**Hand-over after the visit: telepresence robot for wards**

The customer sells care equipment from a catalogue to hospitals, clinics and care homes. They want a telepresence robot: a screen on wheels that a doctor drives from elsewhere to the bedside, to look, listen and talk. They expect to sell 100 a year.

What it has to do:

- Show the doctor on an upright touch screen of at least 19 inch, its centre 1.05 to 1.35 m above the floor, for patients in bed and nurses standing.
- Let the doctor look from 25° above level to 50° below without moving the robot, and see to both sides and behind.
- Fit between bed and chair: at most 420 mm wide and 550 mm long at the floor. At most 35 kg, so that two people can lift it.
- Drive at 0.8 m/s or more, take ramps of 1 in 12 and door sills of 10 mm, and stay put on a ramp with the power off.
- Notice people and bed legs, and stop short of a stair from full speed, also on a freshly mopped floor.
- Run 8 hours on a charge.
- Pass a sleeping patient without waking them.
- Charge on the customer's dock: two contact plates, 64 mm between centres, 21 mm above the floor.
- Let any nurse stop it, and wheel it away without tools, even with a flat battery.
- Take a daily wipe with disinfectant. No leads outside.

Use is indoors only. The catalogue price is to be about €12,000, which leaves €4,500 for parts and assembly. Tooling for the whole robot may cost €15,000. Processes and suppliers are open.

**Design reasoning**

**A tall thing on a small floor**

The screen has to stand over a metre up on a base no bigger than 420 × 550 mm, so falling over is the first load case. The others are the ramp, the sill and a hand on the screen. I budget 30 kg.

A lifting column would suit every patient, but the height band already serves bed and standing nurse, and a lift costs money and mass. The column is fixed, with the screen's centre at 1,060 mm, low in the band, where a push on it has the shortest lever.

Two driven wheels steer by their speed difference, and the robot aims its screen by turning on the spot. That settles where the column goes. Midway between the axles, the middle of the screen's face would sweep a circle of about 220 mm radius. Nearly over the drive axle it sweeps 107 mm, and the battery gets the middle of the base. The price is a centre of mass near the axle: I estimate it 335 mm up and 99 mm ahead. Uphill on 1 in 12, the front wheels lift at 9.81 × (99 − 335/12)/335 = 2.1 m/s², so the controller allows 1.2.

A small fifth wheel, 120 mm behind the axle and 7.5 mm off the floor, catches a backward lean. Fixed rigidly, it would lift the drive wheels as it crossed a 10 mm sill. It therefore sits in a sprung fork that lets it rise 4 mm. Those 11.5 mm in all also clear the foot of a ramp, which takes 120/12 = 10 mm. The spring starts at (41 − 31.7) × 4.5 N/mm = 42 N, about 19 N at the wheel. A hood on the rear cover closes over fork and wheel.

**Wheels that stay down and stay quiet**

Castors in front would be cheap. With 100 mm wheels and 30 mm trail each sweeps a 160 mm circle, and each flips round on reversing, which kicks the screen sideways just as the doctor trims the view. I use two 100 mm omni wheels, 288 mm apart.

Four wheels on a stiff frame would leave one drive tyre light on an uneven floor. The front pair sits on a steel beam that rocks 3° each way, about 15 mm between the wheels.

On the ramp, with 0.5 m/s² in hand, each drive wheel needs (24.4 + 15) N × 0.076 m / 2 = 1.5 Nm. A geared motor in line with the wheel finds 52 mm between column foot and hub cover, or 81 mm at the full 420 mm width. That is too short, and gears are heard at night. I put a bought outer-rotor motor inside each 152 mm wheel: 2 Nm rated, 6 Nm peak, no gears. At 0.89 m/s it generates 0.8 × 11.7 = 9.4 V, well under the 25.6 V supply.

Each hub runs on two 6002 bearings on a fixed C45 axle, clamped on flats. A 200 N shock at the tyre, 39 mm outboard of the clamp, gives 7.8 Nm and about 28 MPa there.

Gearless wheels roll away when the power goes, so each has a spring-applied brake of 2.5 Nm. Together they hold 5/0.076 = 66 N against 24 N on the ramp. Each brake has a hand lever that stands up into a well under the base's lid. Thrown, it stays thrown and opens the stop loop, so the robot cannot drive, and with both thrown it can be pushed.

**Seeing the floor**

A lidar looks out through a 15 mm gap between shell and lid, about 184 mm up, where bed legs are. A depth camera under the screen looks 28° down. With its 58° view it sees the floor from about 245 mm ahead of the nose.

For stairs, two sensors under the deck look at the floor 388 mm ahead of the front wheels. Only the rear wheels brake, and braking unloads them. At a friction of 0.3, a = 0.3 × (0.65 × 9.81 − 1.19a) = 1.41 m/s². With 50 ms delay the robot stops in 0.89²/(2 × 1.41) + 0.045 = 0.33 m. A second pair looks behind, where the speed limit is 0.3 m/s.

Four board cameras serve the doctor: one in a tilting drum above the screen, two in the sides of the column cap, one at its rear.

**Column and head**

A folded box of 2 mm steel at 140 × 75 mm would weigh about 7 kg. An extruded 6063 tube with 2.5 mm walls weighs about 4.1 kg, and its four screw ports take M8 screws straight from the foot. A 50 N push on the screen puts 50 Nm on the foot and about 2 MPa in the tube, so strength does not set its outline. The tube comes in two lengths, joined by two solid bars inside. The same bars are the threads for speaker, depth camera and screen bracket.

The display is a standard 21.5 inch module on a 2.28 mm aluminium plate. Two studs hang it in slots of the bracket, so one person can fit it and then drive the screws from behind. The leads from base to head run inside the column, in at 157 mm and out through the bracket at 1,066 mm. Their plugs lie under a hatch above the column, held by four screws.

**Base and covers**

The chassis is one 4.76 mm steel plate, laser-cut, with its edges broken because people lift the robot by it. It carries the 384 Wh lithium iron phosphate pack low down. A bent steel deck on four posts above the pack holds computer, lidar and boards. Sprung contacts under the nose meet the dock.

The tooling allowance decides the covers. An injection mould for the screen's frame alone would use it up, and 100 a year would never pay it back. The base shell is ABS sheet formed over one simple tool, so it has 2.6° of draft. Its slot is open to the rear and it slides off forwards past the column. The flat covers are routed from ABS plate, with pocket corners no tighter than the 3.5 mm cutter radius. Small shaped pieces are printed.

Assembly runs upwards: foot, blocks and wheels on the chassis, battery, loaded deck, column, head, then covers. For service the lid lifts off its magnets, six posts unscrew and the shell comes away. With one more post and four strap screws out, the battery slides out sideways.

**Against the brief**

- Screen: met, 21.5 inch, centre at 1,060 mm.
- View: met, 30° up and 60° down, with cameras to both sides and behind. At 50° down the screen's top edge cuts the picture from about 25° below its middle; at 60° it hides the lower half.
- Footprint: met as drawn, 362 × 542 mm over hubs and tail hood. The wider stance must stay within 420 mm.
- Mass: 29.7 to 31.1 kg by my sum, before ballast, to be weighed.
- Speed: met, 0.89 m/s.
- Ramp: met, 1.5 Nm of 2 Nm, and 1.5 × 35/30 = 1.75 Nm with ballast up to 35 kg. Parked nose down on a wet ramp, the braked tyres still grip with about 48 N against 24 N.
- Sill: missed from a standstill in the wet, otherwise to be tested. The drive wheels need 191 N × 38 mm = 7.2 Nm, or 8.4 Nm at 35 kg, of their joint 12 Nm, but from a standstill the edge must grip with a friction of 38/66 = 0.58, which a wet sill does not give. There the controller has to back off and take a run at it. That is not among its rules yet, needs the rear sensor first, and is to be tested.
- People and bed legs: missed behind, otherwise to be tested. The column and the cover behind it block the lidar's view for about 18° to each side of straight back. A distance sensor facing backwards must cover that part before the robot may reverse. Its place and its angle of view have to be worked out, so that nothing close behind the corners escapes both.
- Stairs: missed behind, otherwise to be tested, 0.33 m against 0.388 m. The rear pair sees the floor 105 mm behind the axle, and in reverse the robot stops in 0.3²/(2 × 1.2) + 0.015 = 0.053 m. The fifth wheel then hangs over the stair and cannot catch a lean, so this pair must look at least 120 + 53 = 173 mm behind the axle. Both pairs of sensors must be aimed further out, to stay in the tracks of the wider wheels.
- Run time: not shown. 384 Wh / 45 W = 8.5 h, but the draw is an estimate. Computer, display, lidar and cameras are rated at about 41 W together, and the brakes take 14 W more while released: 384/55 = 7.0 h. Eight hours allow 48 W on average, so the share of driving has to be worked out, a larger pack fitted if the average is higher, and the result tested.
- Noise: to be tested.
- Dock: met, pads 64 mm apart that spring from 18 to 21 mm.
- Wheeling away without tools: met, by lifting the lid and throwing two levers.
- Stopping by a nurse: met, by a red 40 mm button 950 mm up on the column's back, in reach from either side. A small one on the base, 201 mm up, would keep the stop loop inside the base but be hard to reach while the robot drives. This one costs two leads up the column.
- Wiping: no leads show. How the plastics take disinfectant is to be tested, and the lidar gap collects dirt. The lid lifts off for wiping there, but the shell's top is open round the lidar and at the lever wells, so these openings need rims or seals against a wet cloth.
- Cost: not costed. The fixed column, bent sheet and covers without injection moulds serve it. Before release, parts and assembly must be priced against the €4,500, and the forming tool and the column's extrusion die against the €15,000.

The main weak spot is a push on the screen. With the wheels held, 294 N × 99 mm / 1,060 mm = 27 N lifts the front wheels, and the robot leans back until the fifth wheel's fork meets its stop. For the 50 N push I put on the tube, that wheel belongs 50 × 1,060/294 − 99 = 81 mm behind the axle, plus 335 × 11.5/120 = 32 mm for the lean that its travel allows. At 120 mm it holds 294 × (99 + 120 − 32)/1,060 = 52 N, to be confirmed by a push test. A shorter tail, at 76 mm with 13 mm of rise, would let a push that keeps up 27 N tip the robot over. The price is a hood that stands out 85 mm behind the base, where a foot can catch it. That hazard stays open: ballast ahead of the axle would allow a shorter tail, to be worked out with the wider stance.

Sideways, 50 N is missed. The rocking beam gives no hold until it meets its stop: about 294 × 101/1,060 = 28 N lifts a drive wheel and at most 294 × 144/1,060 = 40 N tips the robot, so the wheels must stand wider and ballast go in low. At the full 420 mm and 35 kg, with 18 mm lost to the beam's 3° of lean, it takes 343 × (144 + 29 − 18)/1,060 = 50 N, to be confirmed by a push test. With the screen's centre at 1,194 mm it would take only 44 N, hence the short column. Chassis, covers, leads and the aim of the stair sensors have to be worked out anew for that width.

These changes are not yet in the model that follows, and hold up its release: the wider stance with its ballast, the rear sensor, the longer reach of the rear stair sensors, the controller's rule for wet sills, and the rims or seals in the shell's top.

design.py (build123d, millimetres) builds the pieces and their assembly, and ends with product, the parts list, where each made piece names the folder of its shop programs. Its other words: bodies: what moves as one, the first standing still; joins: how the copies of a body hold; joints: a tree, each at 0 in the pose drawn; stops: copies that meet at the end of a range; rolls: how it runs on the floor; springs: their two ends; cables: drawn only; order: each copy with the way it comes from, and how far; show: about six seconds of the product at work; along: threaded on before the wire is fixed; yearly: how many are made in a year; spec: the ratings, loads, sizes and flows of such a product; drives: what moves each axis. Part 1 of 3:

FILE: design.py
"""Hospital telepresence robot. The origin is on the floor under the drive axle; the screen faces -y, the robot's left is +x."""
from math import cos, radians, sin, sqrt, tan

from build123d import *


UP = (Align.CENTER, Align.CENTER, Align.MIN)
DOWN = (Align.CENTER, Align.CENTER, Align.MAX)
CUT = Mode.SUBTRACT
SIDES = (1, -1)
CORE = {3: 2.5, 4: 3.3, 5: 4.2, 6: 5.0, 8: 6.8}  # tap drills
CLEAR = {2: 2.4, 3: 3.4, 4: 4.5, 5: 5.5, 6: 6.6, 8: 9.0}
PILOT = {2.2: 1.9, 2.9: 2.5}  # for tapping screws in plastic
blind_tap, blind_drill = 14, 18  # blind M6 holes
bend_r, cutter_r, lead_in, edge_break = 2, 3.5, 0.5, 0.4
dowel, dowel_deep, dowel_hole, dowel_clear = (5, 12), 7, 10, 5.1  # ISO 2338; how deep it is pressed in, its hole there, its hole in the chassis
standoff_d, clinch_d, insert_more = 4.2, 5.4, 1.0


def both(points):
    """The points and their mirror images across the middle plane."""
    return [(s * x, y) for x, y in points for s in SIDES]


def grid(dx, dy, at=(0, 0)):
    return both([(dx / 2, -dy / 2), (dx / 2, dy / 2)]) if at == (0, 0) else [(at[0] + x, at[1] + y) for x, y in grid(dx, dy)]


def circle(r, count, start=0):
    return [(r * cos(radians(start + k * 360 / count)), r * sin(radians(start + k * 360 / count))) for k in range(count)]


# ---- Base covers
base_front, base_rear, base_half = -380, 77, 170
side_bow, front_bow, rear_bow, base_r = 12, 14, 9, 70
skirt_z, shell_wall, shell_draft, shell_edge_r = 40, 3.4, 2.6, 6
arch_x, arch_gap = 130, 6
corner_x, corner_y, corner_z, corner_r = 100, -226, 106, 45
tail_hood_w, tail_hood_y, tail_hood_z, tail_hood_r = 73, 162, 90, 14  # with room for the anti-tip wheel to rise
lever_well, lever_well_r = (33, 70), 12  # in the shell's top, under the lid, for two fingers on a brake's lever
posts, cap_posts = both([(78, -350), (141, -160), (112, 42)]), both([(83, 20)])
shell_post_h, lid_post_h = 140, 15
lid_inset, lid_t, lid_edge_r = 2, 9.53, 6
lid_pocket, lid_pocket_h, magnet, post_socket = 56, 6.5, (10, 3), 3  # over the lidar; the lid sits on its posts by magnets
seam = 0.5
rear_cap_half, rear_cap_y = 98, 2
cap_floor, cap_sleeve, cap_sleeve_z, cap_rib = 4, (14, 9.8), 84, 3
button_d, power_button = 12, (0, 30)

# ---- Chassis and what stands on it
chassis_top, chassis_t = 33, 4.76
chassis_half = [(120, -358), (120, -226), (150, -226), (150, -92), (124, -92), (124, 54), (13, 54), (13, 34)]
cliff_front, cliff_rear = (110, -323, 113.5, 6, 18), (89, 56, 46, 128, 30)  # the left lenses: x, y, z, how far they look outward from straight ahead, and how far down
cliff_pitch, mount_foot, mount_screws = 24, (14, 38, 4), (27, 37)
hanger_h, hanger_screws, lead_notch = 16, (17, 33), (12, 20)  # the front mounts hang under the deck, behind the shell's wall and above its corner openings
contacts_at, contacts_pitch, contacts_window, pad_x, pad_z = (0, -335), 104, (86, 16), 32, 18  # the dock presses the pads up to 21
battery, battery_y = (180, 140, 76), -156
tray_t, tray_lip, tray_half, pad_t, pad_fitted = 1.21, 16, 112, 6, 4
strap_t, strap_w, strap_screws = 1.52, 60, grid(208, 36, (0, battery_y))
deck_t, deck_w, deck_lip, deck_front, deck_rear = 1.9, 252, 12, -334, -67
deck_posts, deck_post_h = both([(84, -322), (100, -73.5)]), 90
deck_ways, grommet_hole = both([(82, -298)]), 25
computer, computer_at, computer_pitch = (117, 112, 37), (-60, -210), 95
# Front: lidar. Side: supply. Back: serial, video, head, depth camera, antennas. Each has room for a plug 30 long
computer_sockets = {0: [(10, 28, 12, 5)], 90: [(-20, 30, 6, 6)], 180: [(-45, 30, 8, 4), (-27, 30, 14, 5), (12, 30, 12, 5), (30, 30, 12, 5), (45, 30, 6, 3)]}
lidar_y, lidar_z, lidar_w, lidar_screws = -302, 152, 56, circle(21, 3, 90)
lidar_bracket_w, lidar_bracket_span, lidar_bracket_screws = 64, 100, both([(42, 0)])
board_t, board_edge, standoff_h = 1.6, 4, 8
xh_pitch = 2.5  # JST XH, the sockets for the servo and the buttons
driver_board, driver_at = (84, 74), both([(77, -115)])
motion_board, motion_at = (62, 74), (0, -115)
power_board, power_at = (116, 114), (62, -215)
driver_plugs = dict(supply=(22, -30), bus=(-22, -32), motor=(20, 30), sensor=(-20, 32))
motion_plugs = dict(supply=(11, -32), computer=(-11, -32), servo=(0, 32), bus_left=(26, -18), bus_right=(-26, -18),
                    cliff_1=(26, -1), cliff_2=(-26, -1), cliff_3=(26, 16), cliff_4=(-26, 16))
power_plugs = dict(battery=(24, -50), charge=(42, -50), drive_left=(40, 50), drive_right=(24, 50), buttons=(9, 51), brake_left=(-2, 51), brake_right=(-11, 51),
                   motion=(-11, 26), display=(-29, 26), computer=(-47, 26))

# ---- Drive wheels; z runs outward along the axle from the wheel's inner side
wheel_d, wheel_x, tyre_z, tyre_edge_r = 152, 136, (2, 36), 8
hub_d, hub_flange_d, hub_flange_t, hub_crown_z = 126, 138, 3, 45
hub_bore, hub_step_d, hub_step_z, hub_floor_z = 112, 104, 28, 31.5
bearing = (15, 32, 9)  # 6002
inner_bearing_z, wave_t, wave_d, relief_d = -4, 0.6, 20, 27
cover_boss_d, cover_boss_z, cover_pilot_z, cover_screws = 46, -9, 5, circle(59.5, 6)
seal_d, seal_t, ring_d, ring_z = 26, 4, 56, 4
axle_end_z, axle_flat_z, axle_flats, axle_bore, axle_bore_z = -45, -20, 13, 8, 17
axle_shoulder_d, axle_flange_d, axle_flange_z, axle_slot = 19, 37, (21, 25), (6.5, 6.5, 19)
stator_d, stator_z, stator_web_t, stator_screws = 100, (12, 26), 4, circle(14, 4, 45)
stator_slot = 3  # open between the teeth's tips, so that the magnets' flux runs through the coils and the winding needle gets in
reader_z, reader_screws = 10, [(-23.5, -8.5), (-23.5, 8.5)]
axle_seat_d, bearing_press, axle_tip = 14.99, 0.015, 1  # the turning outer rings are pressed in, the standing inner rings slide on
brake_d, brake_bore, brake_disc, brake_plates, brake_holes, brake_square = 71, 48, (60, 3), (3, 1.8), [(0, -28), (0, 28)], 38
brake_lever, lever_z, lever_bore, lever_swing, brake_switch = (104, 14, 3), -13, 64, 14, (48, 44)  # the hand release, and the box of its switch
axle_block, axle_grip, axle_cap = (25.4, 69.85), 0.5, (25.4, 44.45, 12.7)
axle_cap_screws, axle_block_screws, axle_dowels = grid(13, 30), [(0, -16), (0, 16)], [(0, -29), (0, 29)]

# ---- Front wheels and anti-tip wheel
front_y, front_d, front_w, front_x = -282, 100, 32, 144
beam_w, beam_half, beam_tap, bush = 19.05, 126, 18, (8, 10, 15, 1)
pivot_block, pivot_gap, pivot_floor, pivot_screws = (44.45, 47.625, 28), 21.4, 5, grid(28, 34.5)
pivot_dowels, bumpers, beam_swing = [(0, -17.25), (0, 17.25)], both([(78, front_y)]), 3
shoulder = (8, 35, 6)  # ISO 7379 shoulder screw: diameter, length, thread
tail_y, tail_d, tail_w, tail_gap, ear_t = 120, 70, 18, 20, 14.5
tail_arm, tail_swing, tail_lug_w, tail_bumpers = 91, 2.5, 17.6, both([(19, 46)])  # the fork swings up against its spring
fork_under, fork_over, fork_front, fork_end, fork_neck_r = 6.5, 9.5, 8.5, 9.5, 10.5  # round its two screws
horn_back, horn_top, horn_pad, fork_bridge = 26.5, 50, 12, (18, 31.5)  # behind and above the fork's pivot
spring_wire, spring_d, spring_coils, spring_free, spring_up, spring_seat = 1.6, 14, 7.5, 41, 41, 4
tail_plate, tail_plate_top, tail_plate_slot, tail_plate_screws = (104, 63), 54, (33, 19.5), both([(44, 6.5)])

# ---- Column
column_w, column_d, column_r, column_wall, column_y = 140, 75, 16, 2.5, -27.5
column_seam_z, column_cap_z, column_top = 856, 1158, 1206
ports, port_d, port_slit, port_tap = grid(119, 54), 13.6, 3.2, 22
foot_t, foot_socket, foot_rim, foot_play = 19.05, 6, 4.5, 0.5
foot_screws, foot_dowels = [(x, column_y + y) for x in (-36, 0, 36) for y in (-22, 22)], both([(55, column_y)])
splice_w, splice_x, splice_z, splice_nose, rib = 15.875, 32, (671, 1186), 2, (2, 4)
bracket_rows, splice_row, cap_row = (831, 876, 1001, 1131), 786, 1174
base_way_z, head_way_z, lead_hole, lead_relief = 157, 1066, 8, 12
pod_d, pod_y, pod_z, pod_tilt, pod_bore = 42, 24, 1180, 12, 36.5
side_camera_z, side_window, carrier, carrier_z, carrier_screws = 20, (14, 11), (26, 3), 34, both([(20, 0)])
oval, oval_z, oval_edge_r, oval_peg = (36, 80, 12), (476, 722), 5, 31
stop_d, stop_deep, stop_z = 16, 28, 950  # the stop button on the column's back: thread, depth behind the column's face, height
speaker_z, speaker_d, speaker_split, speaker_depth, speaker_edge_r = 697, 120, 32, 44, 10
speaker_recess_d, speaker_floor, speaker_cutout, speaker_way = 92, 37, 62, -34
speaker_screws, baffle_screws = circle(34, 4), circle(42.5, 4, 45)
grille_d, grille_t, grille_hole, grille_pitch = 97, 0.76, 3, 6
wedge_z, wedge_w, wedge_out, wedge_tilt, wedge_face, wedge_top, wedge_under = 763, 92, 66, 28, 34, 36, -4.5
depth_camera, depth_rim = (90, 25, 25), 2.5
wedge_row, wedge_way, tripod_z, tripod_d = 767, 18, -14, 6.35  # tripod thread 1/4-20
wedge_bore = (20, 50)  # for the depth camera's plug; it runs right through the camera's seat
mount_wall, window_t = 4, 1.5
camera_board, camera_pitch, camera_h, camera_boss, camera_socket, socket_x = 25, 21, 11, 2, (4, 10, 4), -10
camera_depth = window_t + 0.5 + camera_h + board_t

# ---- Head; x across, y up from the screen's middle, z back from its front
screen_z, head, head_r, lit = 1060, (304, 516), 14, (268, 476)
bezel_t, bezel_lip, bezel_edge_r, housing_t, housing_pocket, housing_edge_r = 12.7, 2, 2, 9.53, 7, 5
vent, vents = (38, 5), both([(113, -245)])  # along the rear housing's lower edge, beside the spine
display, display_t, glass_t, display_boss, vesa = (292.2, 495.6), 10.4, 2, 4, grid(100, 100)  # standard 21.5 inch module outline, VESA 100
gasket, gasket_t, housing_window, bezel_screws = (276, 490), 1.5, (144, 476), [*grid(90, 506), *grid(256, 506)]
plate, plate_t, plate_windows = (176, 484), 2.28, [(0, 0, 70, 100), (0, -214, 110, 30)]
spine_w, spine_t, spine_y, spine_wall, spine_floor, spine_edge_r = 180, 19.05, (-251, 276), 15, 3, 3
head_screws, head_sink, bezel_sink, bar_sink = both([(81, y) for y in (-209, -64, 81, 191, 234)]), 1, 3.5, 12
bracket_t, bracket_w, bracket_span, bracket_y = 1.9, 96, 172, (-239, 91)
hatch_y, hang_studs, hang_slot = 150, both([(62, 76)]), 4.8
head_boards = {"driver": ((76, 56), (32, 208)), "hub": ((60, 56), (-40, 208)), "touch": ((60, 30), (0, -160))}
# Lower edge, then upper edge: x and width of each socket
driver_sockets = ([(20, 14), (5, 6), (-4, 6), (-12, 4), (-20, 6)], [(-20, 6)])  # video, 12 V, speaker, ground strap, panel; 12 V to the hub
hub_sockets = ([(15, 8), (5, 8), (-5, 8), (-15, 8)], [(16, 5), (8, 6), (0, 6), (-8, 6), (-16, 6)])  # computer, three cameras; 12 V, top camera, two microphone boards, touch
servo_socket, servo_socket_at = (8, 20, 5), (62, 162)
head_standoff_h = 6

# ---- Top camera; the origin is on its tilt axis
height, drum_r, drum_half, drum_wall, tilt_y, tilt_range = 1377, 27, 21, 2.5, -88, (-30, 60)
cheek_gap, cheek_t, cheek_edge_r, bar_front, bar_screw_x = 0.5, 8, 6, -9, (38, 82)
mic_x, mic_board, mic_pocket = 60, (34, 10), 5
drum_lid_x, drum_screws, drum_camera_y = 15.5, [(15, 15), (15, -15)], -10.5
servo, servo_offset, servo_tab_x, servo_holes = (22.5, 12.2, 22.8), 5.5, 8.7, [(0, 8.4), (0, -19.4)]
spline_d, horn, pin, pin_bush, stop_r = 4.8, (7, 5, 20, 24), (4, 12), (5.5, 6), 16

# ---- Worked out
axle_z, front_z, tail_z = wheel_d / 2, front_d / 2, chassis_top + foot_t / 2
chassis_z = chassis_top - chassis_t
deck_z = chassis_top + deck_post_h
deck_top = deck_z + deck_t
shell_top = chassis_top + shell_post_h + shell_wall
lid_z = shell_top + lid_post_h
column_z = chassis_top + foot_t - foot_socket
column_front, column_back = column_y - column_d / 2, column_y + column_d / 2
axle_block_h = axle_z + axle_flats / 2 - axle_grip - chassis_top
axle_block_x = wheel_x + axle_flat_z - axle_block[0] / 2  # the shoulders of the axle's flats and the brake both bear on its outer face
lever_x = wheel_x + lever_z + brake_lever[2] / 2
foot_back, tail_pivot_y = column_back + foot_rim, tail_y - tail_arm
tail_plate_y, tail_plate_z, spring_z = foot_back + chassis_t, chassis_top + seam, tail_z + spring_up
spring_fitted = tail_pivot_y + fork_bridge[0] + spring_seat - tail_plate_y
tray_top = chassis_top + tray_t
strap_h = pad_fitted + battery[2] + strap_t
board_z = deck_z + standoff_h
housing_back = bezel_t + housing_t
plate_z = bezel_t + housing_pocket - plate_t
display_z = plate_z - display_boss - display_t
head_board_z = plate_z + head_standoff_h
bracket_h = spine_t + seam
screen_y = column_front - bracket_h - housing_back
tilt_z = height - drum_r
bar_back = screen_y + housing_back - tilt_y
bar_bottom, bar_top = screen_z + head[1] / 2 + 0.3 - tilt_z, screen_z + spine_y[1] - tilt_z
bar_mid = (bar_bottom + bar_top) / 2
bar_screws = both([(x, tilt_z + bar_mid - screen_z) for x in bar_screw_x])
splice_rows = (speaker_z, wedge_row, splice_row, *bracket_rows, cap_row)
speaker_hole, grommet_rows = (0, speaker_z + speaker_way), (base_way_z, wedge_z + wedge_way, head_way_z)
deck_boards = [(driver_board, driver_at[0]), (driver_board, driver_at[1]), (motion_board, motion_at), (power_board, power_at)]
camera_screws = [(camera_pitch / 2, -camera_pitch / 2), (-camera_pitch / 2, camera_pitch / 2)]
drum_camera_screws = [(-x, y) for x, y in camera_screws]
carrier_half = column_w / 2 - column_wall - 0.5 - camera_h - board_t - camera_boss
wedge_plane = Plane((0, -wedge_out, 0), (1, 0, 0), (0, -cos(radians(wedge_tilt)), -sin(radians(wedge_tilt))))
pod_plane = Plane((0, pod_y - column_y, pod_z - column_cap_z), (-1, 0, 0), (0, cos(radians(pod_tilt)), -sin(radians(pod_tilt))))
drum_camera_plane = Plane((0, drum_camera_y, 0), (1, 0, 0), (0, -1, 0))
side_planes = [Plane((s * carrier_half, 0, side_camera_z), (0, s, 0), (s, 0, 0)) for s in SIDES]
tripod_plane = Plane(wedge_plane.location * Plane.ZX.offset(depth_camera[1] / 2).location * Pos(tripod_z, 0))


def board_holes(size, at=(0, 0)):
    return grid(size[0] - 2 * board_edge, size[1] - 2 * board_edge, at)


deck_standoffs = [p for size, at in deck_boards for p in board_holes(size, at)]
head_standoffs = [p for size, at in head_boards.values() for p in board_holes(size, at)]


# ---------------------------------------------------------------- Shared sketches
def base_plan(inset=0):
    """The base from above: four bowed sides and round corners."""
    length, width = base_rear - rear_bow - base_front - front_bow, 2 * (base_half - side_bow)
    front_r, rear_r, side_r = (chord**2 / (8 * bow) + bow / 2 for chord, bow in ((width, front_bow), (width, rear_bow), (length, side_bow)))
    middle = base_front + front_bow + length / 2
    with BuildSketch() as plan:
        with Locations(Pos(0, base_front + front_r) * Rot(0, 0, 90)):
            Circle(front_r - inset)
        for x, y, r, seam_at in ((0, base_rear - rear_r, rear_r, 270), (base_half - side_r, middle, side_r, 180), (side_r - base_half, middle, side_r, 0)):
            with Locations(Pos(x, y) * Rot(0, 0, seam_at)):
                Circle(r - inset, mode=Mode.INTERSECT)
        fillet(plan.vertices(), base_r - inset)
    return plan.sketch


def column_outline(more=0, y=0):
    with BuildSketch() as outline:
        with Locations((0, y)):
            RectangleRounded(column_w + 2 * more, column_d + 2 * more, column_r + more)
    return outline.sketch


def column_section():
    """The extrusion: a tube with four open screw ports, and ribs that guide the splice bars."""
    inner = -column_d / 2 + column_wall
    with BuildSketch() as section:
        add(column_outline())
        add(column_outline(-column_wall), mode=CUT)
        for x, y in ports:
            with Locations(Pos(x, y) * Rot(0, 0, (225 if x > 0 else 315) * (1 if y > 0 else -1))):
                Circle(port_d / 2)
                Rectangle(port_d / 2 + 1, port_d - 2, align=(Align.MAX, Align.CENTER))
                Circle(CORE[8] / 2, mode=CUT)
                Rectangle(port_d / 2 + 1, port_slit, align=(Align.MIN, Align.CENTER), mode=CUT)
        with Locations(*both([(splice_x + s * (splice_w / 2 + 0.3 + rib[0] / 2), inner) for s in SIDES])):
            RectangleRounded(rib[0], 2 * rib[1], 0.8)
        add(column_outline(), mode=Mode.INTERSECT)
    return section.sketch


def hat(width, high, span, t):
    """A bent hat section on the XZ plane, its feet on z = 0."""
    w, s = width / 2, span / 2
    half = [(w - t, high - t), (w - t, 0), (s, 0), (s, t), (w, t), (w, high)]
    with BuildSketch(Plane.XZ) as section:
        Polygon(*half, *[(-x, z) for x, z in reversed(half)], align=None)
        for radius, corners in ((bend_r, (half[0], half[4])), (bend_r + t, (half[1], half[5]))):
            fillet([v for v in section.vertices() if any(abs(abs(v.X) - x) + abs(v.Y - z) < 1e-6 for x, z in corners)], radius)
    return section.sketch


def channel(plane, width, lip, t):
    """A sheet with both edges folded up, its underside on z = 0."""
    with BuildSketch(plane) as section:
        Rectangle(width, lip, align=(Align.CENTER, Align.MIN))
        fillet(section.vertices().group_by(Axis.Y)[0], bend_r + t)
        with Locations((0, t)):
            RectangleRounded(width - 2 * t, 2 * lip, bend_r, align=(Align.CENTER, Align.MIN), mode=CUT)
    return section.sketch


def turned(*points):
    """Half a section on the XZ plane from (radius, z) corners, to revolve about z."""
    with BuildSketch(Plane.XZ) as section:
        Polygon(*points, align=None)
    return section.sketch


def panel(size, r, holes=(), d=0, at=(0, 0)):
    """A rectangle with round corners and holes."""
    with BuildSketch() as outline:
        with Locations(at):
            RectangleRounded(*size, r)
        if holes:
            with Locations(*holes):
                Circle(d / 2, mode=CUT)
    return outline.sketch


def between(width, y0, y1, r):
    return panel((width, y1 - y0), r, at=(0, (y0 + y1) / 2))


def dots(points, d, plane=Plane.XY):
    with BuildSketch(plane) as circles:
        with Locations(*points):
            Circle(d / 2)
    return circles.sketch


def level(z):
    return Plane.XY.offset(z)


def on(points, z, frame=Pos(), turn=Pos()):
    """Places at the points, z above the frame."""
    return [frame * Pos(x, y, z) * turn for x, y in points]


def hole_with_mouth(d, deep, *mouths):
    """A hole along z from 0, to cut with: it has a lead-in at each end that is named, 0 or its depth."""
    ends = [[(d / 2 + lead_in, z), (d / 2, abs(z - lead_in))] if z in mouths else [(d / 2, z)] for z in (0, deep)]
    with BuildPart(mode=Mode.PRIVATE) as hole:
        revolve(turned((0, 0), *ends[0], *reversed(ends[1]), (0, deep)), Axis.Z)
    return hole.part


# ---------------------------------------------------------------- Base covers
def shell_body(inset=0, past=0):
    """The drafted outside of the shell, or with an inset the room inside it."""
    slope, high = tan(radians(shell_draft)), shell_top - skirt_z - inset
    with BuildPart() as body:
        extrude(level(-past) * base_plan(inset - past * slope), amount=high + past, taper=shell_draft)
        fillet(body.edges().group_by(Axis.Z)[-1], shell_edge_r - inset)
    return body.part


def shell_slot():
    """Open to the rear, so that the shell lifts off past the column and the rear cap."""
    return [between(column_w + 2, column_front - 1, base_rear + 20, column_r + 1), between(2 * (rear_cap_half + seam), rear_cap_y - seam, base_rear + 30, 6.5)]


def lidar_opening():
    return panel((lidar_w + 8, lidar_w + 8), 12, at=(0, lidar_y))


def lever_wells():
    return [panel(lever_well, lever_well_r, at=at) for at in both([(lever_x, 0)])]


def shell_top_openings():
    with BuildSketch() as openings:
        add([*shell_slot(), lidar_opening(), *lever_wells()])
        fillet([v for v in openings.vertices() if abs(abs(v.X) - column_w / 2 - 1) + abs(v.Y - rear_cap_y + seam) < 1e-6], cutter_r)
    return openings.sketch


def shell_arch(y, width, top):
    """An opening with a round top, seen from the side; z = 0 is the skirt's edge."""
    with BuildSketch() as arch:
        with Locations((y, 0)):
            SlotOverall(2 * (top - skirt_z), width, rotation=90)
    return arch.sketch


def shell_corner():
    """The opening for a front wheel, seen from the side."""
    with BuildSketch() as corner:
        with Locations((corner_y, corner_z - skirt_z)):
            RectangleRounded(corner_y - base_front + corner_r + 10, corner_z + 20, corner_r, align=Align.MAX)
    return corner.sketch


def make_base_shell():
    top = level(shell_top - skirt_z)
    with BuildPart() as shell:
        add(shell_body())
        add(shell_body(shell_wall, 1), mode=CUT)
        for s in SIDES:
            extrude(Plane.YZ.offset(s * arch_x) * shell_arch(0, wheel_d + 2 * arch_gap, wheel_d + arch_gap), amount=base_half, dir=(s, 0, 0), mode=CUT)
            extrude(Plane.YZ.offset(s * corner_x) * shell_corner(), amount=base_half, dir=(s, 0, 0), mode=CUT)
        extrude(top.offset(1) * shell_top_openings(), amount=-shell_top, dir=(0, 0, 1), mode=CUT)
        extrude(dots(posts, CLEAR[5], top), amount=-shell_wall, mode=CUT)
    return shell.part


def lid_slot():
    return between(column_w + 2 * seam, column_front - seam, base_rear + 40, column_r + seam)


def make_base_lid():
    with BuildPart() as lid:
        extrude(base_plan(lid_inset), amount=lid_t)
        fillet(lid.edges().group_by(Axis.Z)[-1], lid_edge_r)
        extrude(lid_slot(), amount=lid_t, mode=CUT)
        extrude(dots([(0, lidar_y)], lid_pocket), amount=lid_pocket_h, mode=CUT)
        extrude(dots(posts, magnet[0] + 0.1), amount=post_socket + magnet[1], mode=CUT)
    return lid.part


def tail_hood(inset=0):
    """The outside of the hood over the anti-tip wheel, or with an inset the room inside it, which runs on through the rear cap's wall."""
    with BuildPart(mode=Mode.PRIVATE) as hood:
        extrude(between(tail_hood_w - 2 * inset, base_rear - 16 - 4 * inset, tail_hood_y - inset, tail_hood_r - inset), amount=tail_hood_z - skirt_z - inset)
        fillet(hood.edges().group_by(Axis.Z)[-1], shell_edge_r - inset)
    return hood.part


def make_rear_cap():
    """Closes the slots of lid and shell behind the column, covers the anti-tip wheel and carries the power button; z = 0 is the skirt's edge."""
    under, wings, top = shell_top - shell_wall - skirt_z, lid_z - seam - skirt_z, lid_z + lid_t - skirt_z
    sleeves = level(cap_sleeve_z - skirt_z)
    with BuildPart() as crown:
        extrude(level(wings) * base_plan(lid_inset), amount=top - wings)
        fillet(crown.edges().group_by(Axis.Z)[-1], lid_edge_r)
        extrude(between(column_w, rear_cap_y, base_rear + 10, 0.5), amount=top, mode=Mode.INTERSECT)
    with BuildPart() as cap:
        extrude(base_plan(shell_wall), amount=under, taper=shell_draft)
        extrude(dots(cap_posts, cap_sleeve[0], sleeves), amount=under, mode=CUT)
        for x, y in cap_posts:
            extrude(sleeves * panel((cap_rib, base_rear), 1, at=(x, y + base_rear / 2)), amount=under, mode=CUT)
        room = cap.part
        extrude(base_plan(), amount=wings, taper=shell_draft, mode=Mode.REPLACE)
        add(room, mode=CUT)
        extrude(between(2 * rear_cap_half, rear_cap_y, base_rear + 10, 6), amount=top, mode=Mode.INTERSECT)
        add(crown.part)
        extrude(column_outline(seam, column_y), amount=top, mode=CUT)
        extrude(level(under) * between(120, column_back + 6, base_rear - 15, 8), amount=top - shell_wall - under, mode=CUT)
        extrude(dots([power_button], button_d + 0.5, level(under)), amount=top, mode=CUT)
        extrude(dots(cap_posts, cap_sleeve[1]), amount=under, mode=CUT)
        extrude(dots(cap_posts, CLEAR[4]), amount=top, mode=CUT)
        extrude(dots(cap_posts, 8.5, level(under + cap_floor)), amount=top, mode=CUT)
        add(tail_hood())
        add(tail_hood(shell_wall), mode=CUT)
    return cap.part


# ---------------------------------------------------------------- Chassis
def on_blocks(axle_points, pivot_points):
    """Points of both axle blocks and of the pivot block, on the chassis."""
    return [*both([(axle_block_x + x, y) for x, y in axle_points]), *[(x, front_y + y) for x, y in pivot_points]]


def behind(lens, distances):
    """Points behind both lenses of a pair, in line with their beams."""
    x, y, _, turn, _ = lens
    return both([(x - back * sin(radians(turn)), y + back * cos(radians(turn))) for back in distances])


chassis_holes = {CLEAR[6]: [*foot_screws, *on_blocks(axle_block_screws, pivot_screws)], 15: [(x, column_y + y) for x, y in ports]}
chassis_dowels = [*foot_dowels, *on_blocks(axle_dowels, pivot_dowels)]
front_mount_screws, rear_mount_screws = behind(cliff_front, hanger_screws), behind(cliff_rear, mount_screws)
contacts_screws = both([(contacts_pitch / 2, contacts_at[1])])
chassis_taps = {4: [*contacts_screws, *posts, *cap_posts, *deck_posts, *strap_screws], 3: rear_mount_screws}


def chassis_window():
    return panel(contacts_window, 4, at=contacts_at)


def chassis_outline():
    with BuildSketch() as outline:
        Polygon(*chassis_half, *[(-x, y) for x, y in reversed(chassis_half)], align=None)
        fillet(outline.vertices(), 8)
        add(chassis_window(), mode=CUT)
    return outline.sketch


def make_chassis():
    with BuildPart() as chassis:
        extrude(chassis_outline(), amount=chassis_t)
        chamfer(chassis.faces().filter_by(Plane.XY).edges(), edge_break)  # the robot is lifted by this plate
        for d, points in chassis_holes.items():
            extrude(dots(points, d), amount=chassis_t, mode=CUT)
        for d, points in chassis_taps.items():
            extrude(dots(points, d), amount=chassis_t, mode=CUT)
        for place in on(chassis_dowels, 0):
            add(place * hole_with_mouth(dowel_clear, chassis_t, chassis_t), mode=CUT)
    return chassis.part


def cliff_plane(lens, seat_z):
    """The face of a cliff sensor on its mount, which looks toward -y and down."""
    dip = radians(lens[4])
    return Plane((0, 0, lens[2] - seat_z), (1, 0, 0), (0, cos(dip), sin(dip)))


cliff_planes = [cliff_plane(cliff_front, deck_z), cliff_plane(cliff_rear, chassis_top)]


def make_front_sensor_mount():
    """A block that hangs under the deck; z = 0 is the deck's underside."""
    face = cliff_planes[0]
    with BuildPart() as mount:
        extrude(between(cliff_pitch + 8, -4, 14, 2), amount=-hanger_h)
        extrude(between(mount_foot[0], 4, hanger_screws[1] + 6, 3), amount=-hanger_h)
        split(bisect_by=face.offset(2))
        extrude(face * panel((16, 2 * hanger_h), 0.4), amount=9.5, mode=CUT)
        extrude(dots(both([(cliff_pitch / 2, 0)]), PILOT[2.9], face), amount=11, mode=CUT)
        extrude(dots([(0, y) for y in hanger_screws], PILOT[2.9]), amount=-10, mode=CUT)
    return mount.part


def make_rear_sensor_mount():
    face, (wide, long, t) = cliff_planes[1], mount_foot
    with BuildPart() as mount:
        extrude(between(wide, 5, 5 + long, 3), amount=t)
        extrude(between(wide, 10, 22, 2), amount=face.origin.Z + 6)
        extrude(face.offset(2) * panel((cliff_pitch + 8, 12), 2), amount=11)
        extrude(face * panel((16, 13), 0.4), amount=9.5, mode=CUT)
        extrude(dots(both([(cliff_pitch / 2, 0)]), PILOT[2.9], face), amount=11, mode=CUT)
        extrude(dots([(0, y) for y in mount_screws], CLEAR[3]), amount=t, mode=CUT)
    return mount.part


def foot_outline():
    """The foot from above, with a lug for the anti-tip wheel's fork."""
    with BuildSketch() as outline:
        add(column_outline(foot_rim, column_y))
        add(between(tail_lug_w, column_y, tail_pivot_y + fork_front, 1))
        fillet([v for v in outline.vertices() if abs(abs(v.X) - tail_lug_w / 2) + abs(v.Y - foot_back) < 1e-6], 7)
    return outline.sketch


def make_column_foot():
    with BuildPart() as foot:
        extrude(foot_outline(), amount=foot_t)
        extrude(level(foot_t - foot_socket) * column_outline(foot_play, column_y), amount=foot_socket, mode=CUT)
        chamfer(foot.faces().sort_by(Axis.Z)[-1].inner_wires()[0].edges(), 2 * lead_in)
        extrude(dots(foot_dowels, dowel[0]), amount=dowel_hole, mode=CUT)
        extrude(dots(foot_screws, 6), amount=foot_t, mode=CUT)
        extrude(dots([(x, column_y + y) for x, y in ports], CLEAR[8]), amount=foot_t, mode=CUT)
        add(Plane.YZ.offset(-tail_lug_w / 2) * Pos(tail_pivot_y, foot_t / 2) * hole_with_mouth(bush[1], tail_lug_w, 0, tail_lug_w), mode=CUT)
        for d, deep in ((5, blind_tap), (CORE[5], blind_drill)):
            extrude(dots(tail_plate_screws, d, Plane.XZ.offset(-foot_back)), amount=deep, mode=CUT)
    return foot.part


def fork_outline():
    """The fork from the side, round its pivot. The pad at the top of its horn lands flat on the tail plate at the end of the swing."""
    swing, end = radians(tail_swing), tail_arm + fork_end
    pad = [((tail_plate_y - tail_pivot_y + z * sin(swing)) / cos(swing), z) for z in (horn_top, horn_top - horn_pad)]
    corners = {(-fork_front, -fork_under): 5, (end, -fork_under): 7, (end, fork_over): 7, (horn_back, fork_over): fork_neck_r, (horn_back, horn_top): 2, pad[0]: 2}
    with BuildSketch() as outline:
        Polygon(*corners, pad[1], align=None)
        for corner, r in corners.items():
            fillet(outline.vertices().sort_by_distance(corner)[0], r)
    return outline.sketch


def make_tail_fork():
    """Two ears that straddle the foot's lug and the anti-tip wheel, and a bridge between their horns that seats the spring."""
    half, (bridge_y, bridge_z), mouth = tail_gap / 2 + ear_t, fork_bridge, tail_gap / 2 + 2 * lead_in
    screws = [(0, 0), (tail_arm, 0)]
    with BuildPart() as fork:
        extrude(Plane.YZ * fork_outline(), amount=half, both=True)
        with Locations((0, 0, bridge_z)):
            Box(tail_gap, 3 * tail_arm, horn_top, align=DOWN, mode=CUT)
        with Locations((0, bridge_y, 0)):
            Box(tail_gap, tail_arm, 3 * horn_top, align=(Align.CENTER, Align.MAX, Align.CENTER), mode=CUT)
        with BuildSketch(Plane.XZ):
            Polygon((-mouth, -fork_under), (mouth, -fork_under), (0, mouth - fork_under), align=None)
        extrude(amount=2 * tail_arm, both=True, mode=CUT)  # lead-in for lug and wheel
        extrude(dots([(0, spring_up)], spring_d + 0.5, Plane.XZ.offset(-bridge_y)), amount=-spring_seat, mode=CUT)
        for place in on(screws, 0, Plane.YZ.location):
            add(place * hole_with_mouth(shoulder[0], half, half), mode=CUT)
        extrude(dots(screws, shoulder[2], Plane.YZ), amount=-half, mode=CUT)
    return fork.part


tail_plate_holes = [(x, chassis_top + z - tail_plate_z) for x, z in tail_plate_screws]
spring_pilot = (0, spring_z - tail_plate_z)


def tail_plate_outline():
    """Straddles the foot's lug; it seats the spring and ends the fork's swing."""
    (wide, high), (slot_w, slot_h) = tail_plate, tail_plate_slot
    half = [(slot_w / 2, slot_h), (slot_w / 2, 0), (wide / 2, 0), (wide / 2, slot_h + 5), (tail_plate_top / 2, high)]
    with BuildSketch() as outline:
        Polygon(*half, *[(-x, y) for x, y in reversed(half)], align=None)
        fillet(outline.vertices(), 3)
    return outline.sketch


def make_tail_plate():
    with BuildPart() as stop:
        extrude(tail_plate_outline(), amount=chassis_t)
        extrude(dots(tail_plate_holes, CLEAR[5]), amount=chassis_t, mode=CUT)
        extrude(dots([spring_pilot], 6), amount=chassis_t, mode=CUT)
    return stop.part


def make_tail_spring():
    with BuildPart() as spring:
        Cylinder(spring_d / 2, spring_fitted, align=UP)
        Cylinder(spring_d / 2 - spring_wire, spring_fitted, align=UP, mode=CUT)
    return spring.part


def make_axle_block():
    with BuildPart() as block:
        Box(*axle_block, axle_block_h, align=UP)
        with Locations((0, 0, axle_block_h)):
            Box(axle_block[0], bearing[0] + 0.1, axle_flats - axle_grip, align=DOWN, mode=CUT)
        chamfer(block.edges().filter_by(Axis.X).group_by(Axis.Z)[-1].sort_by(Axis.Y)[1:3], 2 * lead_in)
        extrude(dots(axle_dowels, dowel[0]), amount=dowel_hole, mode=CUT)
        extrude(dots([(y, axle_z - chassis_top) for _, y in brake_holes], CLEAR[4], Plane.YZ), amount=axle_block[0], both=True, mode=CUT)
        for d, deep in ((6, blind_tap), (CORE[6], blind_drill)):
            extrude(dots(axle_cap_screws, d, level(axle_block_h)), amount=-deep, mode=CUT)
            extrude(dots(axle_block_screws, d), amount=deep, mode=CUT)
    return block.part


def make_axle_cap():
    with BuildPart() as cap:
        Box(*axle_cap)
        extrude(dots(axle_cap_screws, CLEAR[6]), amount=axle_cap[2], both=True, mode=CUT)
    return cap.part


def make_pivot_block():
    hole = [(0, front_z - chassis_top)]
    with BuildPart() as block:
        Box(*pivot_block, align=UP)
        with Locations((0, 0, pivot_floor)):
            Box(pivot_block[0], pivot_gap, pivot_block[2], align=UP, mode=CUT)
        chamfer(block.edges().filter_by(Axis.X).group_by(Axis.Z)[-1].sort_by(Axis.Y)[1:3], 2 * lead_in)
        extrude(dots(pivot_dowels, dowel[0]), amount=dowel_hole, mode=CUT)
        for d, deep in ((6, blind_tap), (CORE[6], blind_drill)):
            extrude(dots(pivot_screws, d), amount=deep, mode=CUT)
        extrude(dots(hole, shoulder[0], Plane.XZ), amount=pivot_block[1], mode=CUT)
        extrude(dots(hole, shoulder[2], Plane.XZ), amount=-pivot_block[1], mode=CUT)
    return block.part


def make_front_beam():
    with BuildPart() as beam:
        Box(2 * beam_half, beam_w, beam_w)
        add(Plane.XZ.offset(-beam_w / 2) * hole_with_mouth(bush[1], beam_w, 0, beam_w), mode=CUT)
        for s in SIDES:
            for d, deep in ((8, beam_tap), (CORE[8], beam_tap + 5)):
                extrude(dots([(0, 0)], d, Plane.YZ.offset(s * beam_half)), amount=-s * deep, mode=CUT)
    return beam.part


def make_battery_tray():
    with BuildPart() as tray:
        extrude(channel(Plane.YZ, battery[1] + 2 * (bend_r + tray_t), tray_lip, tray_t), amount=tray_half, both=True)
        extrude(dots([(x, y - battery_y) for x, y in strap_screws], CLEAR[4]), amount=tray_t, mode=CUT)
    return tray.part


def battery_pad_outline():
    return panel((battery[0] - 10, battery[1] - 10), 8)


def make_battery_pad():
    with BuildPart() as pad:
        extrude(battery_pad_outline(), amount=pad_t)
    return pad.part


strap_hat = (battery[0] + 2 * strap_t + 1, strap_h, 2 * tray_half, strap_t)
lidar_hat = (lidar_bracket_w, lidar_z - deck_top, lidar_bracket_span, deck_t)
bracket_hat = (bracket_w, bracket_h, bracket_span, bracket_t)
computer_screws = grid(computer_pitch, computer_pitch, computer_at)
deck_holes = {
    standoff_d: deck_standoffs,
    clinch_d: [(x, lidar_y + y) for x, y in lidar_bracket_screws],
    CLEAR[3]: [*computer_screws, *front_mount_screws],
    CLEAR[4]: deck_posts,
    grommet_hole: deck_ways,
}


def deck_windows():
    """Under computer and power board, and open to the front for the leads of the cliff sensors."""
    return [*[panel((70, 70), 8, at=at) for at in (computer_at, power_at)], *[panel((lead_notch[0], 2 * lead_notch[1]), 4, at=at) for at in both([(cliff_front[0], deck_front)])]]


def make_battery_strap():
    with BuildPart() as strap:
        extrude(hat(*strap_hat), amount=strap_w / 2, both=True)
        extrude(dots([(x, y - battery_y) for x, y in strap_screws], CLEAR[4]), amount=strap_t, mode=CUT)
    return strap.part


def make_deck():
    with BuildPart() as deck:
        extrude(channel(Plane.XZ.offset(-deck_rear), deck_w, deck_lip, deck_t), amount=deck_rear - deck_front, dir=(0, -1, 0))
        for d, points in deck_holes.items():
            extrude(dots(points, d), amount=deck_t, mode=CUT)
        for window in deck_windows():
            extrude(window, amount=deck_t, mode=CUT)
    return deck.part


def make_lidar_bracket():
    with BuildPart() as bracket:
        extrude(hat(*lidar_hat), amount=lidar_w / 2, both=True)
        extrude(dots(lidar_bracket_screws, CLEAR[4]), amount=deck_t, mode=CUT)
        extrude(dots(lidar_screws, CLEAR[3]), amount=lidar_hat[1], mode=CUT)
    return bracket.part


def bare_board(size):
    with BuildPart() as board:
        extrude(panel(size, 2, board_holes(size), 3.2), amount=board_t)
    return board.part


def make_driver_board():
    return bare_board(driver_board)


def make_motion_board():
    return bare_board(motion_board)


def make_power_board():
    return bare_board(power_board)


# ---------------------------------------------------------------- Drive wheel
outer_bearing_z = hub_floor_z
hub_seat_z, hub_seat_d = outer_bearing_z + bearing[2], bearing[1] - bearing_press
hub_relief_z = hub_seat_z + axle_tip + 0.9
cover_face_z = tyre_z[0] - hub_flange_t
cover_pilot_d, cover_seat_d = hub_bore - 0.06, hub_seat_d
cover_tap, cover_drill = 8.5, 11
hub_inside = [(hub_bore / 2 + lead_in, tyre_z[0]), (hub_bore / 2, tyre_z[0] + lead_in), (hub_bore / 2, hub_step_z), (hub_step_d / 2, hub_step_z), (hub_step_d / 2, hub_floor_z),
              (hub_seat_d / 2 + lead_in, hub_floor_z), (hub_seat_d / 2, hub_floor_z + lead_in), (hub_seat_d / 2, hub_seat_z), (relief_d / 2, hub_seat_z)]
hub_rim_z = tyre_z[1] + hub_flange_t
hub_outside = [(hub_d / 2 - lead_in, tyre_z[0]), (hub_d / 2, tyre_z[0] + lead_in), (hub_d / 2, tyre_z[1]), (hub_flange_d / 2 - edge_break, tyre_z[1]), (hub_flange_d / 2, tyre_z[1] + edge_break),
               (hub_flange_d / 2, hub_rim_z - edge_break), (hub_flange_d / 2 - edge_break, hub_rim_z)]
hub_crown_h = hub_crown_z - hub_rim_z
hub_crown_r = (hub_outside[-1][0] ** 2 + hub_crown_h**2) / (2 * hub_crown_h)
cover_inside = [(ring_d / 2, cover_pilot_z), (ring_d / 2, ring_z), (cover_seat_d / 2 + lead_in, ring_z), (cover_seat_d / 2, ring_z - lead_in), (cover_seat_d / 2, inner_bearing_z),
                (seal_d / 2, inner_bearing_z), (seal_d / 2, cover_boss_z + lead_in), (seal_d / 2 + lead_in, cover_boss_z)]
cover_back = [(cover_boss_d / 2 - 1, cover_boss_z), (cover_boss_d / 2, cover_boss_z + 1), (cover_boss_d / 2, cover_face_z), (hub_flange_d / 2 - lead_in, cover_face_z), (hub_flange_d / 2, cover_face_z + lead_in)]
cover_front = [(cover_pilot_d / 2 - lead_in, cover_pilot_z), (cover_pilot_d / 2, cover_pilot_z - lead_in), (cover_pilot_d / 2, tyre_z[0]), (hub_flange_d / 2, tyre_z[0])]
axle_tip_z, axle_step_z = hub_seat_z + axle_tip, outer_bearing_z - wave_t
axle_inboard = [(axle_seat_d / 2 - lead_in, axle_end_z), (axle_seat_d / 2, axle_end_z + lead_in), (axle_seat_d / 2, inner_bearing_z + bearing[2]),
                (axle_shoulder_d / 2, inner_bearing_z + bearing[2]), (axle_shoulder_d / 2, axle_flange_z[0]), (axle_flange_d / 2, axle_flange_z[0])]
axle_outboard = [(axle_seat_d / 2 - axle_tip, axle_tip_z), (axle_seat_d / 2, hub_seat_z), (axle_seat_d / 2, axle_step_z), (axle_shoulder_d / 2 - lead_in, axle_step_z),
                 (axle_shoulder_d / 2, axle_step_z - lead_in), (axle_shoulder_d / 2, axle_flange_z[1]), (axle_flange_d / 2, axle_flange_z[1])]
square_z, brake_front_z = cover_face_z - 0.5, cover_face_z - 1
disc_z = brake_front_z - brake_plates[1] - 0.1 - brake_disc[1]


def make_wheel_hub():
    with BuildPart() as hub:
        with BuildSketch(Plane.XZ):
            with BuildLine():
                Polyline((0, hub_crown_z), (0, hub_relief_z), (relief_d / 2, hub_relief_z), *reversed(hub_inside), *hub_outside)
                RadiusArc((0, hub_crown_z), hub_outside[-1], hub_crown_r)
            make_face()
        revolve(axis=Axis.Z)
        for d, deep in ((3, cover_tap), (CORE[3], cover_drill)):
            extrude(dots(cover_screws, d, level(tyre_z[0])), amount=deep, mode=CUT)
    return hub.part


def make_hub_cover():
    with BuildPart() as cover:
        revolve(turned(*cover_inside, *cover_back, *reversed(cover_front)), Axis.Z)
        extrude(dots(cover_screws, CLEAR[3], level(cover_face_z)), amount=hub_flange_t, mode=CUT)
        with BuildSketch(level(cover_boss_z)):
            Circle(cover_boss_d)
            Rectangle(brake_square, brake_square, mode=CUT)
        extrude(amount=square_z - cover_boss_z, mode=CUT)  # the square that drives the brake's disc
    return cover.part


def lever_outline(more=0):
    """The release ring with its blade, which stands up along x."""
    long, wide, _ = brake_lever
    with BuildSketch() as outline:
        Circle(brake_d / 2 + more)
        RectangleRounded(long, wide, wide / 2 - 1, align=(Align.MIN, Align.CENTER))
        Circle(lever_bore / 2 - more, mode=CUT)
    return outline.sketch


def make_brake_lever():
    """Upright, the brake works. Thrown either way, its ramps draw the armature off the disc and drop into a detent, and its cam opens the switch."""
    with BuildPart() as lever:
        extrude(level(lever_z) * lever_outline(), amount=brake_lever[2])
    return lever.part


def make_brake():
    """Magnet with its springs, armature, the pressure plate on three spacers, and the switch's box, whose slot ends the lever's throw."""
    face, plate_z = disc_z - 0.1, brake_front_z - brake_plates[1]
    floor, bore = face - brake_plates[0], bearing[0] / 2 + 0.05
    with BuildPart() as brake:
        revolve(turned((bore, axle_flat_z), (brake_d / 2 - 1, axle_flat_z), (brake_d / 2, axle_flat_z + 1), (brake_d / 2, face), (brake_bore / 2, face), (brake_bore / 2, floor), (bore, floor)), Axis.Z)
        extrude(dots(circle(brake_d / 2 - 2.7, 3), 4.4, level(face)), amount=plate_z - face)
        revolve(turned((brake_bore / 2, plate_z), (brake_d / 2, plate_z), (brake_d / 2, brake_front_z), (brake_bore / 2, brake_front_z)), Axis.Z)
        extrude(level(axle_flat_z + 1) * panel((brake_switch[0] - brake_bore / 2 - 2, brake_switch[1]), 2, at=((brake_switch[0] + brake_bore / 2 + 2) / 2, 0)), amount=face - axle_flat_z - 1)
        for turn in (-lever_swing, 0, lever_swing):
            extrude(Rot(0, 0, turn) * level(lever_z - 0.1).location * lever_outline(0.05), amount=brake_lever[2] + 0.2, mode=CUT)
        extrude(dots(brake_holes, 4, level(axle_flat_z)), amount=7, mode=CUT)
    return brake.part


def make_brake_disc():
    with BuildPart() as disc:
        with BuildSketch(level(disc_z)):
            Circle(brake_disc[0] / 2)
            RectangleRounded(brake_square + 0.1, brake_square + 0.1, 6, mode=CUT)
        extrude(amount=brake_disc[1])
    return disc.part


def make_axle():
    width, start, end = axle_slot
    with BuildPart() as axle:
        revolve(turned((0, axle_end_z), *axle_inboard, *reversed(axle_outboard), (0, axle_tip_z)), Axis.Z)
        extrude(dots([(0, 0)], axle_bore, level(axle_end_z)), amount=axle_bore_z - axle_end_z, mode=CUT)
        with Locations(*[(s * (axle_flats / 2 + 2), 0, axle_flat_z) for s in SIDES]):
            Box(4, bearing[0], axle_flat_z - axle_end_z, align=DOWN, mode=CUT)
        with BuildSketch(Plane.YZ):
            with Locations((0, (start + end) / 2)):
                SlotOverall(end - start, width, rotation=90)
        extrude(amount=axle_shoulder_d, both=True, mode=CUT)
        extrude(dots(stator_screws, CLEAR[4], level(axle_flange_z[0])), amount=axle_flange_z[1] - axle_flange_z[0], mode=CUT)
    return axle.part


def make_stator():
    """27 teeth with their coils, on a web that seats on the axle's flange."""
    web, teeth = axle_flange_z[1], 27
    with BuildPart() as stator:
        revolve(turned((axle_shoulder_d / 2 + 0.02, web), (30, web), (30, stator_z[0]), (35, stator_z[0]), (35, stator_z[1]), (33, web + stator_web_t), (axle_shoulder_d / 2 + 0.02, web + stator_web_t)), Axis.Z)
        revolve(turned((47.5, stator_z[0]), (stator_d / 2, stator_z[0]), (stator_d / 2, stator_z[1]), (47.5, stator_z[1])), Axis.Z)
        with Locations((0, 0, sum(stator_z) / 2)):
            with PolarLocations(41, teeth):
                Box(14, 4, stator_z[1] - stator_z[0])
                Box(10.5, 7.4, stator_z[1] - stator_z[0] + 7)
            with PolarLocations(stator_d / 2, teeth, 180 / teeth):
                Box(6, stator_slot, stator_z[1] - stator_z[0], mode=CUT)
        extrude(dots(reader_screws, 5, level(reader_z)), amount=web - reader_z)
        extrude(dots(reader_screws, 2, level(reader_z)), amount=6, mode=CUT)
        extrude(dots(stator_screws, 4, level(web)), amount=stator_web_t, mode=CUT)
    return stator.part


def make_rotor():
    """A steel ring with 30 magnets."""
    low, iron = hub_step_z - 18, hub_bore / 2 - 3
    with BuildPart() as rotor:
        revolve(turned((iron, low), (hub_bore / 2 - 0.03, low), (hub_bore / 2 - 0.03, hub_step_z - lead_in), (hub_bore / 2 - lead_in, hub_step_z), (iron, hub_step_z)), Axis.Z)
        with Locations((0, 0, sum(stator_z) / 2)):
            with PolarLocations(stator_d / 2 + 2.1, 30):
                Box(3, 9, stator_z[1] - stator_z[0])
    return rotor.part


def make_tyre():
    with BuildPart() as tyre:
        with BuildSketch(Plane.XZ) as section:
            with Locations((hub_d / 2, tyre_z[0])):
                Rectangle((wheel_d - hub_d) / 2, tyre_z[1] - tyre_z[0], align=Align.MIN)
            fillet(section.vertices().group_by(Axis.X)[-1], tyre_edge_r)
        revolve(axis=Axis.Z)
    return tyre.part


def make_encoder_reader():
    with BuildPart() as reader:
        extrude(level(reader_z - board_t) * panel((8, 24), 2, reader_screws, CLEAR[2], at=(-24, 0)), amount=board_t)
        with Locations((-25, 0, reader_z - board_t)):
            Box(5, 5, 1.4, align=DOWN)
    return reader.part


def make_shaft_seal():
    r, lip = seal_d / 2 + 0.1, bearing[0] / 2 - 0.2  # as sold, before the bore and the shaft squeeze it
    with BuildPart() as seal:
        revolve(turned((r, 0), (r, seal_t), (r - 1.5, seal_t), (r - 1.5, 1.2), (lip + 2, 1.2), (lip + 1.5, 3.4), (lip, 3), (lip + 1, 0)), Axis.Z)
    return seal.part


# ---------------------------------------------------------------- Column
def column_holes(z0, z1):
    """Holes (x, z above the section's foot) by diameter: those of the front wall, those of the back wall."""
    front = {CLEAR[5]: both([(splice_x, z) for z in splice_rows]), grommet_hole: [(0, z) for z in grommet_rows], lead_hole: [speaker_hole]}
    back = {lead_hole: [(0, z) for z in oval_z], 4: [(0, z + s * oval_peg) for z in oval_z for s in SIDES], stop_d + 0.3: [(0, stop_z)]}
    return [{d: inside for d, points in wall.items() if (inside := [(x, z - z0) for x, z in points if z0 < z < z1])} for wall in (front, back)]


def column_length(z0, z1, tapped=0):
    with BuildPart() as column:
        extrude(column_section(), amount=z1 - z0)
        for s, wall in zip(SIDES, column_holes(z0, z1)):
            for d, points in wall.items():
                extrude(dots(points, d, Plane.XZ.offset(s * column_d / 2)), amount=-s * column_wall, mode=CUT)
        if tapped:
            extrude(dots(ports, 8), amount=tapped, mode=CUT)
    return column.part


def make_lower_column():
    return column_length(column_z, column_seam_z, port_tap)


def make_upper_column():
    return column_length(column_seam_z, column_cap_z)

def make_splice_bar():
    with BuildPart() as bar:
        Box(splice_w, splice_w, splice_z[1] - splice_z[0], align=UP)
        chamfer(bar.edges().filter_by(Axis.Y), splice_nose)
        extrude(dots([(0, z - splice_z[0]) for z in splice_rows], 5, Plane.XZ), amount=splice_w, both=True, mode=CUT)
    return bar.part


def socket_room():
    """Round a camera's socket and its plug."""
    return panel((camera_socket[0] + 1.6, camera_socket[1] + 2), 0.5, at=(socket_x, 0))


def make_camera_carrier():
    """Hangs in the column's cap, with a camera for each side."""
    wide, t = carrier
    low = side_camera_z - camera_board / 2 - 1
    with BuildPart() as bridge:
        extrude(level(low) * panel((2 * carrier_half, wide + 4), 1), amount=carrier_z + t - low)
        extrude(panel((2 * (carrier_half - t), wide + 8), 1), amount=carrier_z, mode=CUT)
        extrude(dots(carrier_screws, CLEAR[3]), amount=carrier_z + t, mode=CUT)
        for face in side_planes:
            extrude(dots(camera_screws, 5, face), amount=camera_boss)
            extrude(dots(camera_screws, PILOT[2.2], face.offset(camera_boss)), amount=-camera_boss - t, mode=CUT)
            extrude(face * socket_room(), amount=-t, mode=CUT)
    return bridge.part


def side_window_outline():
    return dots([(0, 0)], side_window[0])


def make_side_window():
    with BuildPart() as window:
        extrude(side_window_outline(), amount=window_t)
    return window.part


def make_column_cap():
    high, floor = column_top - column_cap_z, camera_depth + camera_boss
    with BuildPart() as cap:
        extrude(column_outline(), amount=high)
        fillet(cap.edges().group_by(Axis.Z)[-1], 2)
        extrude(column_outline(-column_wall), amount=high - 3, mode=CUT)
        rear_ports = [p for p in ports if p[1] > 0]
        extrude(dots(rear_ports, port_d), amount=high - 2)
        extrude(dots(rear_ports, CORE[8] - 1.1), amount=-8)
        extrude(dots([(0, 0)], pod_d, pod_plane), amount=-floor - 3)
        extrude(dots([(0, 0)], pod_bore, pod_plane), amount=-floor, mode=CUT)
        extrude(dots([(0, 0)], pod_bore + 2.4, pod_plane), amount=-window_t, mode=CUT)
        extrude(dots(camera_screws, 5, pod_plane.offset(-floor)), amount=camera_boss)
        extrude(dots(camera_screws, PILOT[2.2], pod_plane.offset(-camera_depth)), amount=-camera_boss - 3, mode=CUT)
        extrude(pod_plane.offset(-floor) * socket_room(), amount=-3, mode=CUT)
        extrude(dots(carrier_screws, 8, level(carrier_z + carrier[1])), amount=high - 2 - carrier_z - carrier[1])
        extrude(dots(carrier_screws, PILOT[2.9], level(carrier_z)), amount=high - 3 - carrier_z, mode=CUT)
        for s in SIDES:
            for d, deep in ((side_window[0] + 0.6, window_t), (side_window[1], column_wall)):
                extrude(dots([(0, side_camera_z)], d, Plane.YZ.offset(s * column_w / 2)), amount=-s * deep, mode=CUT)
        extrude(dots(both([(splice_x, cap_row - column_cap_z)]), CLEAR[5], Plane.XZ.offset(column_d / 2)), amount=-column_wall, mode=CUT)
    return cap.part


def rear_window_outline():
    return dots([(0, 0)], pod_bore + 1.7)


def make_rear_window():
    with BuildPart() as window:
        extrude(rear_window_outline(), amount=window_t)
    return window.part


def make_antenna_cover():
    wide, long, high = oval
    with BuildPart() as cover:
        with BuildSketch():
            SlotOverall(long, wide, rotation=90)
        extrude(amount=high)
        fillet(cover.edges().group_by(Axis.Z)[-1], oval_edge_r)
        extrude(panel((20, 50), 5), amount=high - 2.5, mode=CUT)
        extrude(dots([(0, s * oval_peg) for s in SIDES], 3.4), amount=-column_wall - 1)
    return cover.part


def make_speaker_shell():
    with BuildPart() as shell:
        Cylinder(speaker_d / 2, speaker_split, align=UP)
        chamfer(shell.edges().group_by(Axis.Z)[0], 6)
        fillet(shell.edges().filter_by(GeomType.CIRCLE).group_by(Axis.Z)[1], 14)
        revolve(turned((0, mount_wall), (speaker_d / 2 - 8, mount_wall), (speaker_d / 2 - 3, mount_wall + 6), (speaker_d / 2 - 3, speaker_split), (0, speaker_split)), Axis.Z, mode=CUT)
        extrude(dots(baffle_screws, 8, level(mount_wall)), amount=speaker_split - mount_wall)
        extrude(dots(baffle_screws, PILOT[2.9], level(speaker_split)), amount=-10, mode=CUT)
        extrude(dots(both([(splice_x, 0)]), CLEAR[5]), amount=mount_wall, mode=CUT)
        extrude(dots([(0, speaker_way)], lead_relief), amount=mount_wall, mode=CUT)
    return shell.part


def make_speaker_baffle():
    with BuildPart() as baffle:
        extrude(dots([(0, 0)], speaker_d, level(speaker_split)), amount=speaker_depth - speaker_split)
        fillet(baffle.edges().group_by(Axis.Z)[-1], speaker_edge_r)
        extrude(dots([(0, 0)], grille_d + 0.7, level(speaker_depth)), amount=-1.2, mode=CUT)
        extrude(dots([(0, 0)], speaker_recess_d, level(speaker_depth)), amount=speaker_floor - speaker_depth, mode=CUT)
        for points, d in (([(0, 0)], speaker_cutout), (baffle_screws, CLEAR[3]), (speaker_screws, PILOT[2.9])):
            extrude(dots(points, d), amount=speaker_depth, mode=CUT)
    return baffle.part


def grille_outline():
    holes = [(0, 0), *[p for k in range(1, 8) for p in circle(k * grille_pitch, 6 * k)]]
    with BuildSketch() as outline:
        Circle(grille_d / 2)
        add(dots(holes, grille_hole), mode=CUT)
    return outline.sketch


def make_speaker_grille():
    with BuildPart() as grille:
        extrude(grille_outline(), amount=grille_t)
    return grille.part


def stadium(less=0):
    with BuildSketch() as outline:
        SlotOverall(depth_camera[0] - 2 * less, depth_camera[1] - 2 * less)
    return outline.sketch


def make_sensor_housing():
    """The wedge under the screen, with a hood that the depth camera hangs from."""
    top, bottom = (wedge_plane.from_local_coords((0, s * wedge_face / 2)) for s in SIDES)
    crest, throat = top.Y + wedge_top - top.Z, bottom.Y + (wedge_under - bottom.Z) / tan(radians(wedge_tilt))
    screws = both([(splice_x, wedge_row - wedge_z)])
    with BuildPart() as housing:
        with BuildSketch(Plane.YZ) as side:
            Polygon((0, wedge_top), (crest, wedge_top), (top.Y, top.Z), (bottom.Y, bottom.Z), (throat, wedge_under), (0, wedge_under), align=None)
            fillet([v for v in side.vertices() if v.X < -1], 1.5)
        extrude(amount=wedge_w / 2, both=True)
        extrude(wedge_plane.offset(5) * panel((wedge_w, wedge_face + 90), 8, at=(0, -29)), amount=-120, mode=Mode.INTERSECT)
        extrude(wedge_plane.offset(5) * panel((wedge_w + 4, 2 * depth_camera[1]), 1, at=(0, -depth_camera[1] / 2)), amount=-5 - depth_camera[2] - 0.2, mode=CUT)
        extrude(dots([(0, 0)], 6.8, tripod_plane), amount=20, mode=CUT)
        extrude(dots([(0, 0)], 12, tripod_plane.offset(mount_wall)), amount=20, mode=CUT)
        extrude(dots(screws, CLEAR[5], Plane.XZ), amount=mount_wall, mode=CUT)
        extrude(dots(screws, 10.5, Plane.XZ.offset(mount_wall)), amount=wedge_out - 8, mode=CUT)
        extrude(dots(both([(splice_x, splice_row - wedge_z)]), 11, Plane.XZ), amount=3.5, mode=CUT)
        for d, deep in (wedge_bore, (grommet_hole + 7, 3)):
            extrude(dots([(0, wedge_way)], d, Plane.XZ), amount=deep, mode=CUT)
    return housing.part


# ---------------------------------------------------------------- Head
def head_outline():
    return panel(head, head_r)


def display_room():
    return panel((display[0] + 1, display[1] + 1), cutter_r)


def bezel_window():
    return panel((lit[0] + 1, lit[1] + 1), cutter_r)


def make_bezel():
    with BuildPart() as bezel:
        extrude(head_outline(), amount=bezel_t)
        fillet(bezel.edges().group_by(Axis.Z)[0], bezel_edge_r)
        extrude(bezel_window(), amount=bezel_t, mode=CUT)
        extrude(level(bezel_lip) * display_room(), amount=bezel_t, mode=CUT)
        extrude(dots(bezel_screws, 3 + insert_more, level(bezel_t)), amount=-6, mode=CUT)
    return bezel.part


def gasket_outline():
    with BuildSketch() as outline:
        RectangleRounded(*gasket, 4)
        RectangleRounded(lit[0] + 1.5, lit[1] + 2, 4, mode=CUT)
    return outline.sketch


def make_display_gasket():
    with BuildPart() as gasket:
        extrude(gasket_outline(), amount=gasket_t)
    return gasket.part


def vent_slots():
    with BuildSketch() as slots:
        with Locations(*vents):
            SlotOverall(*vent)
    return slots.sketch
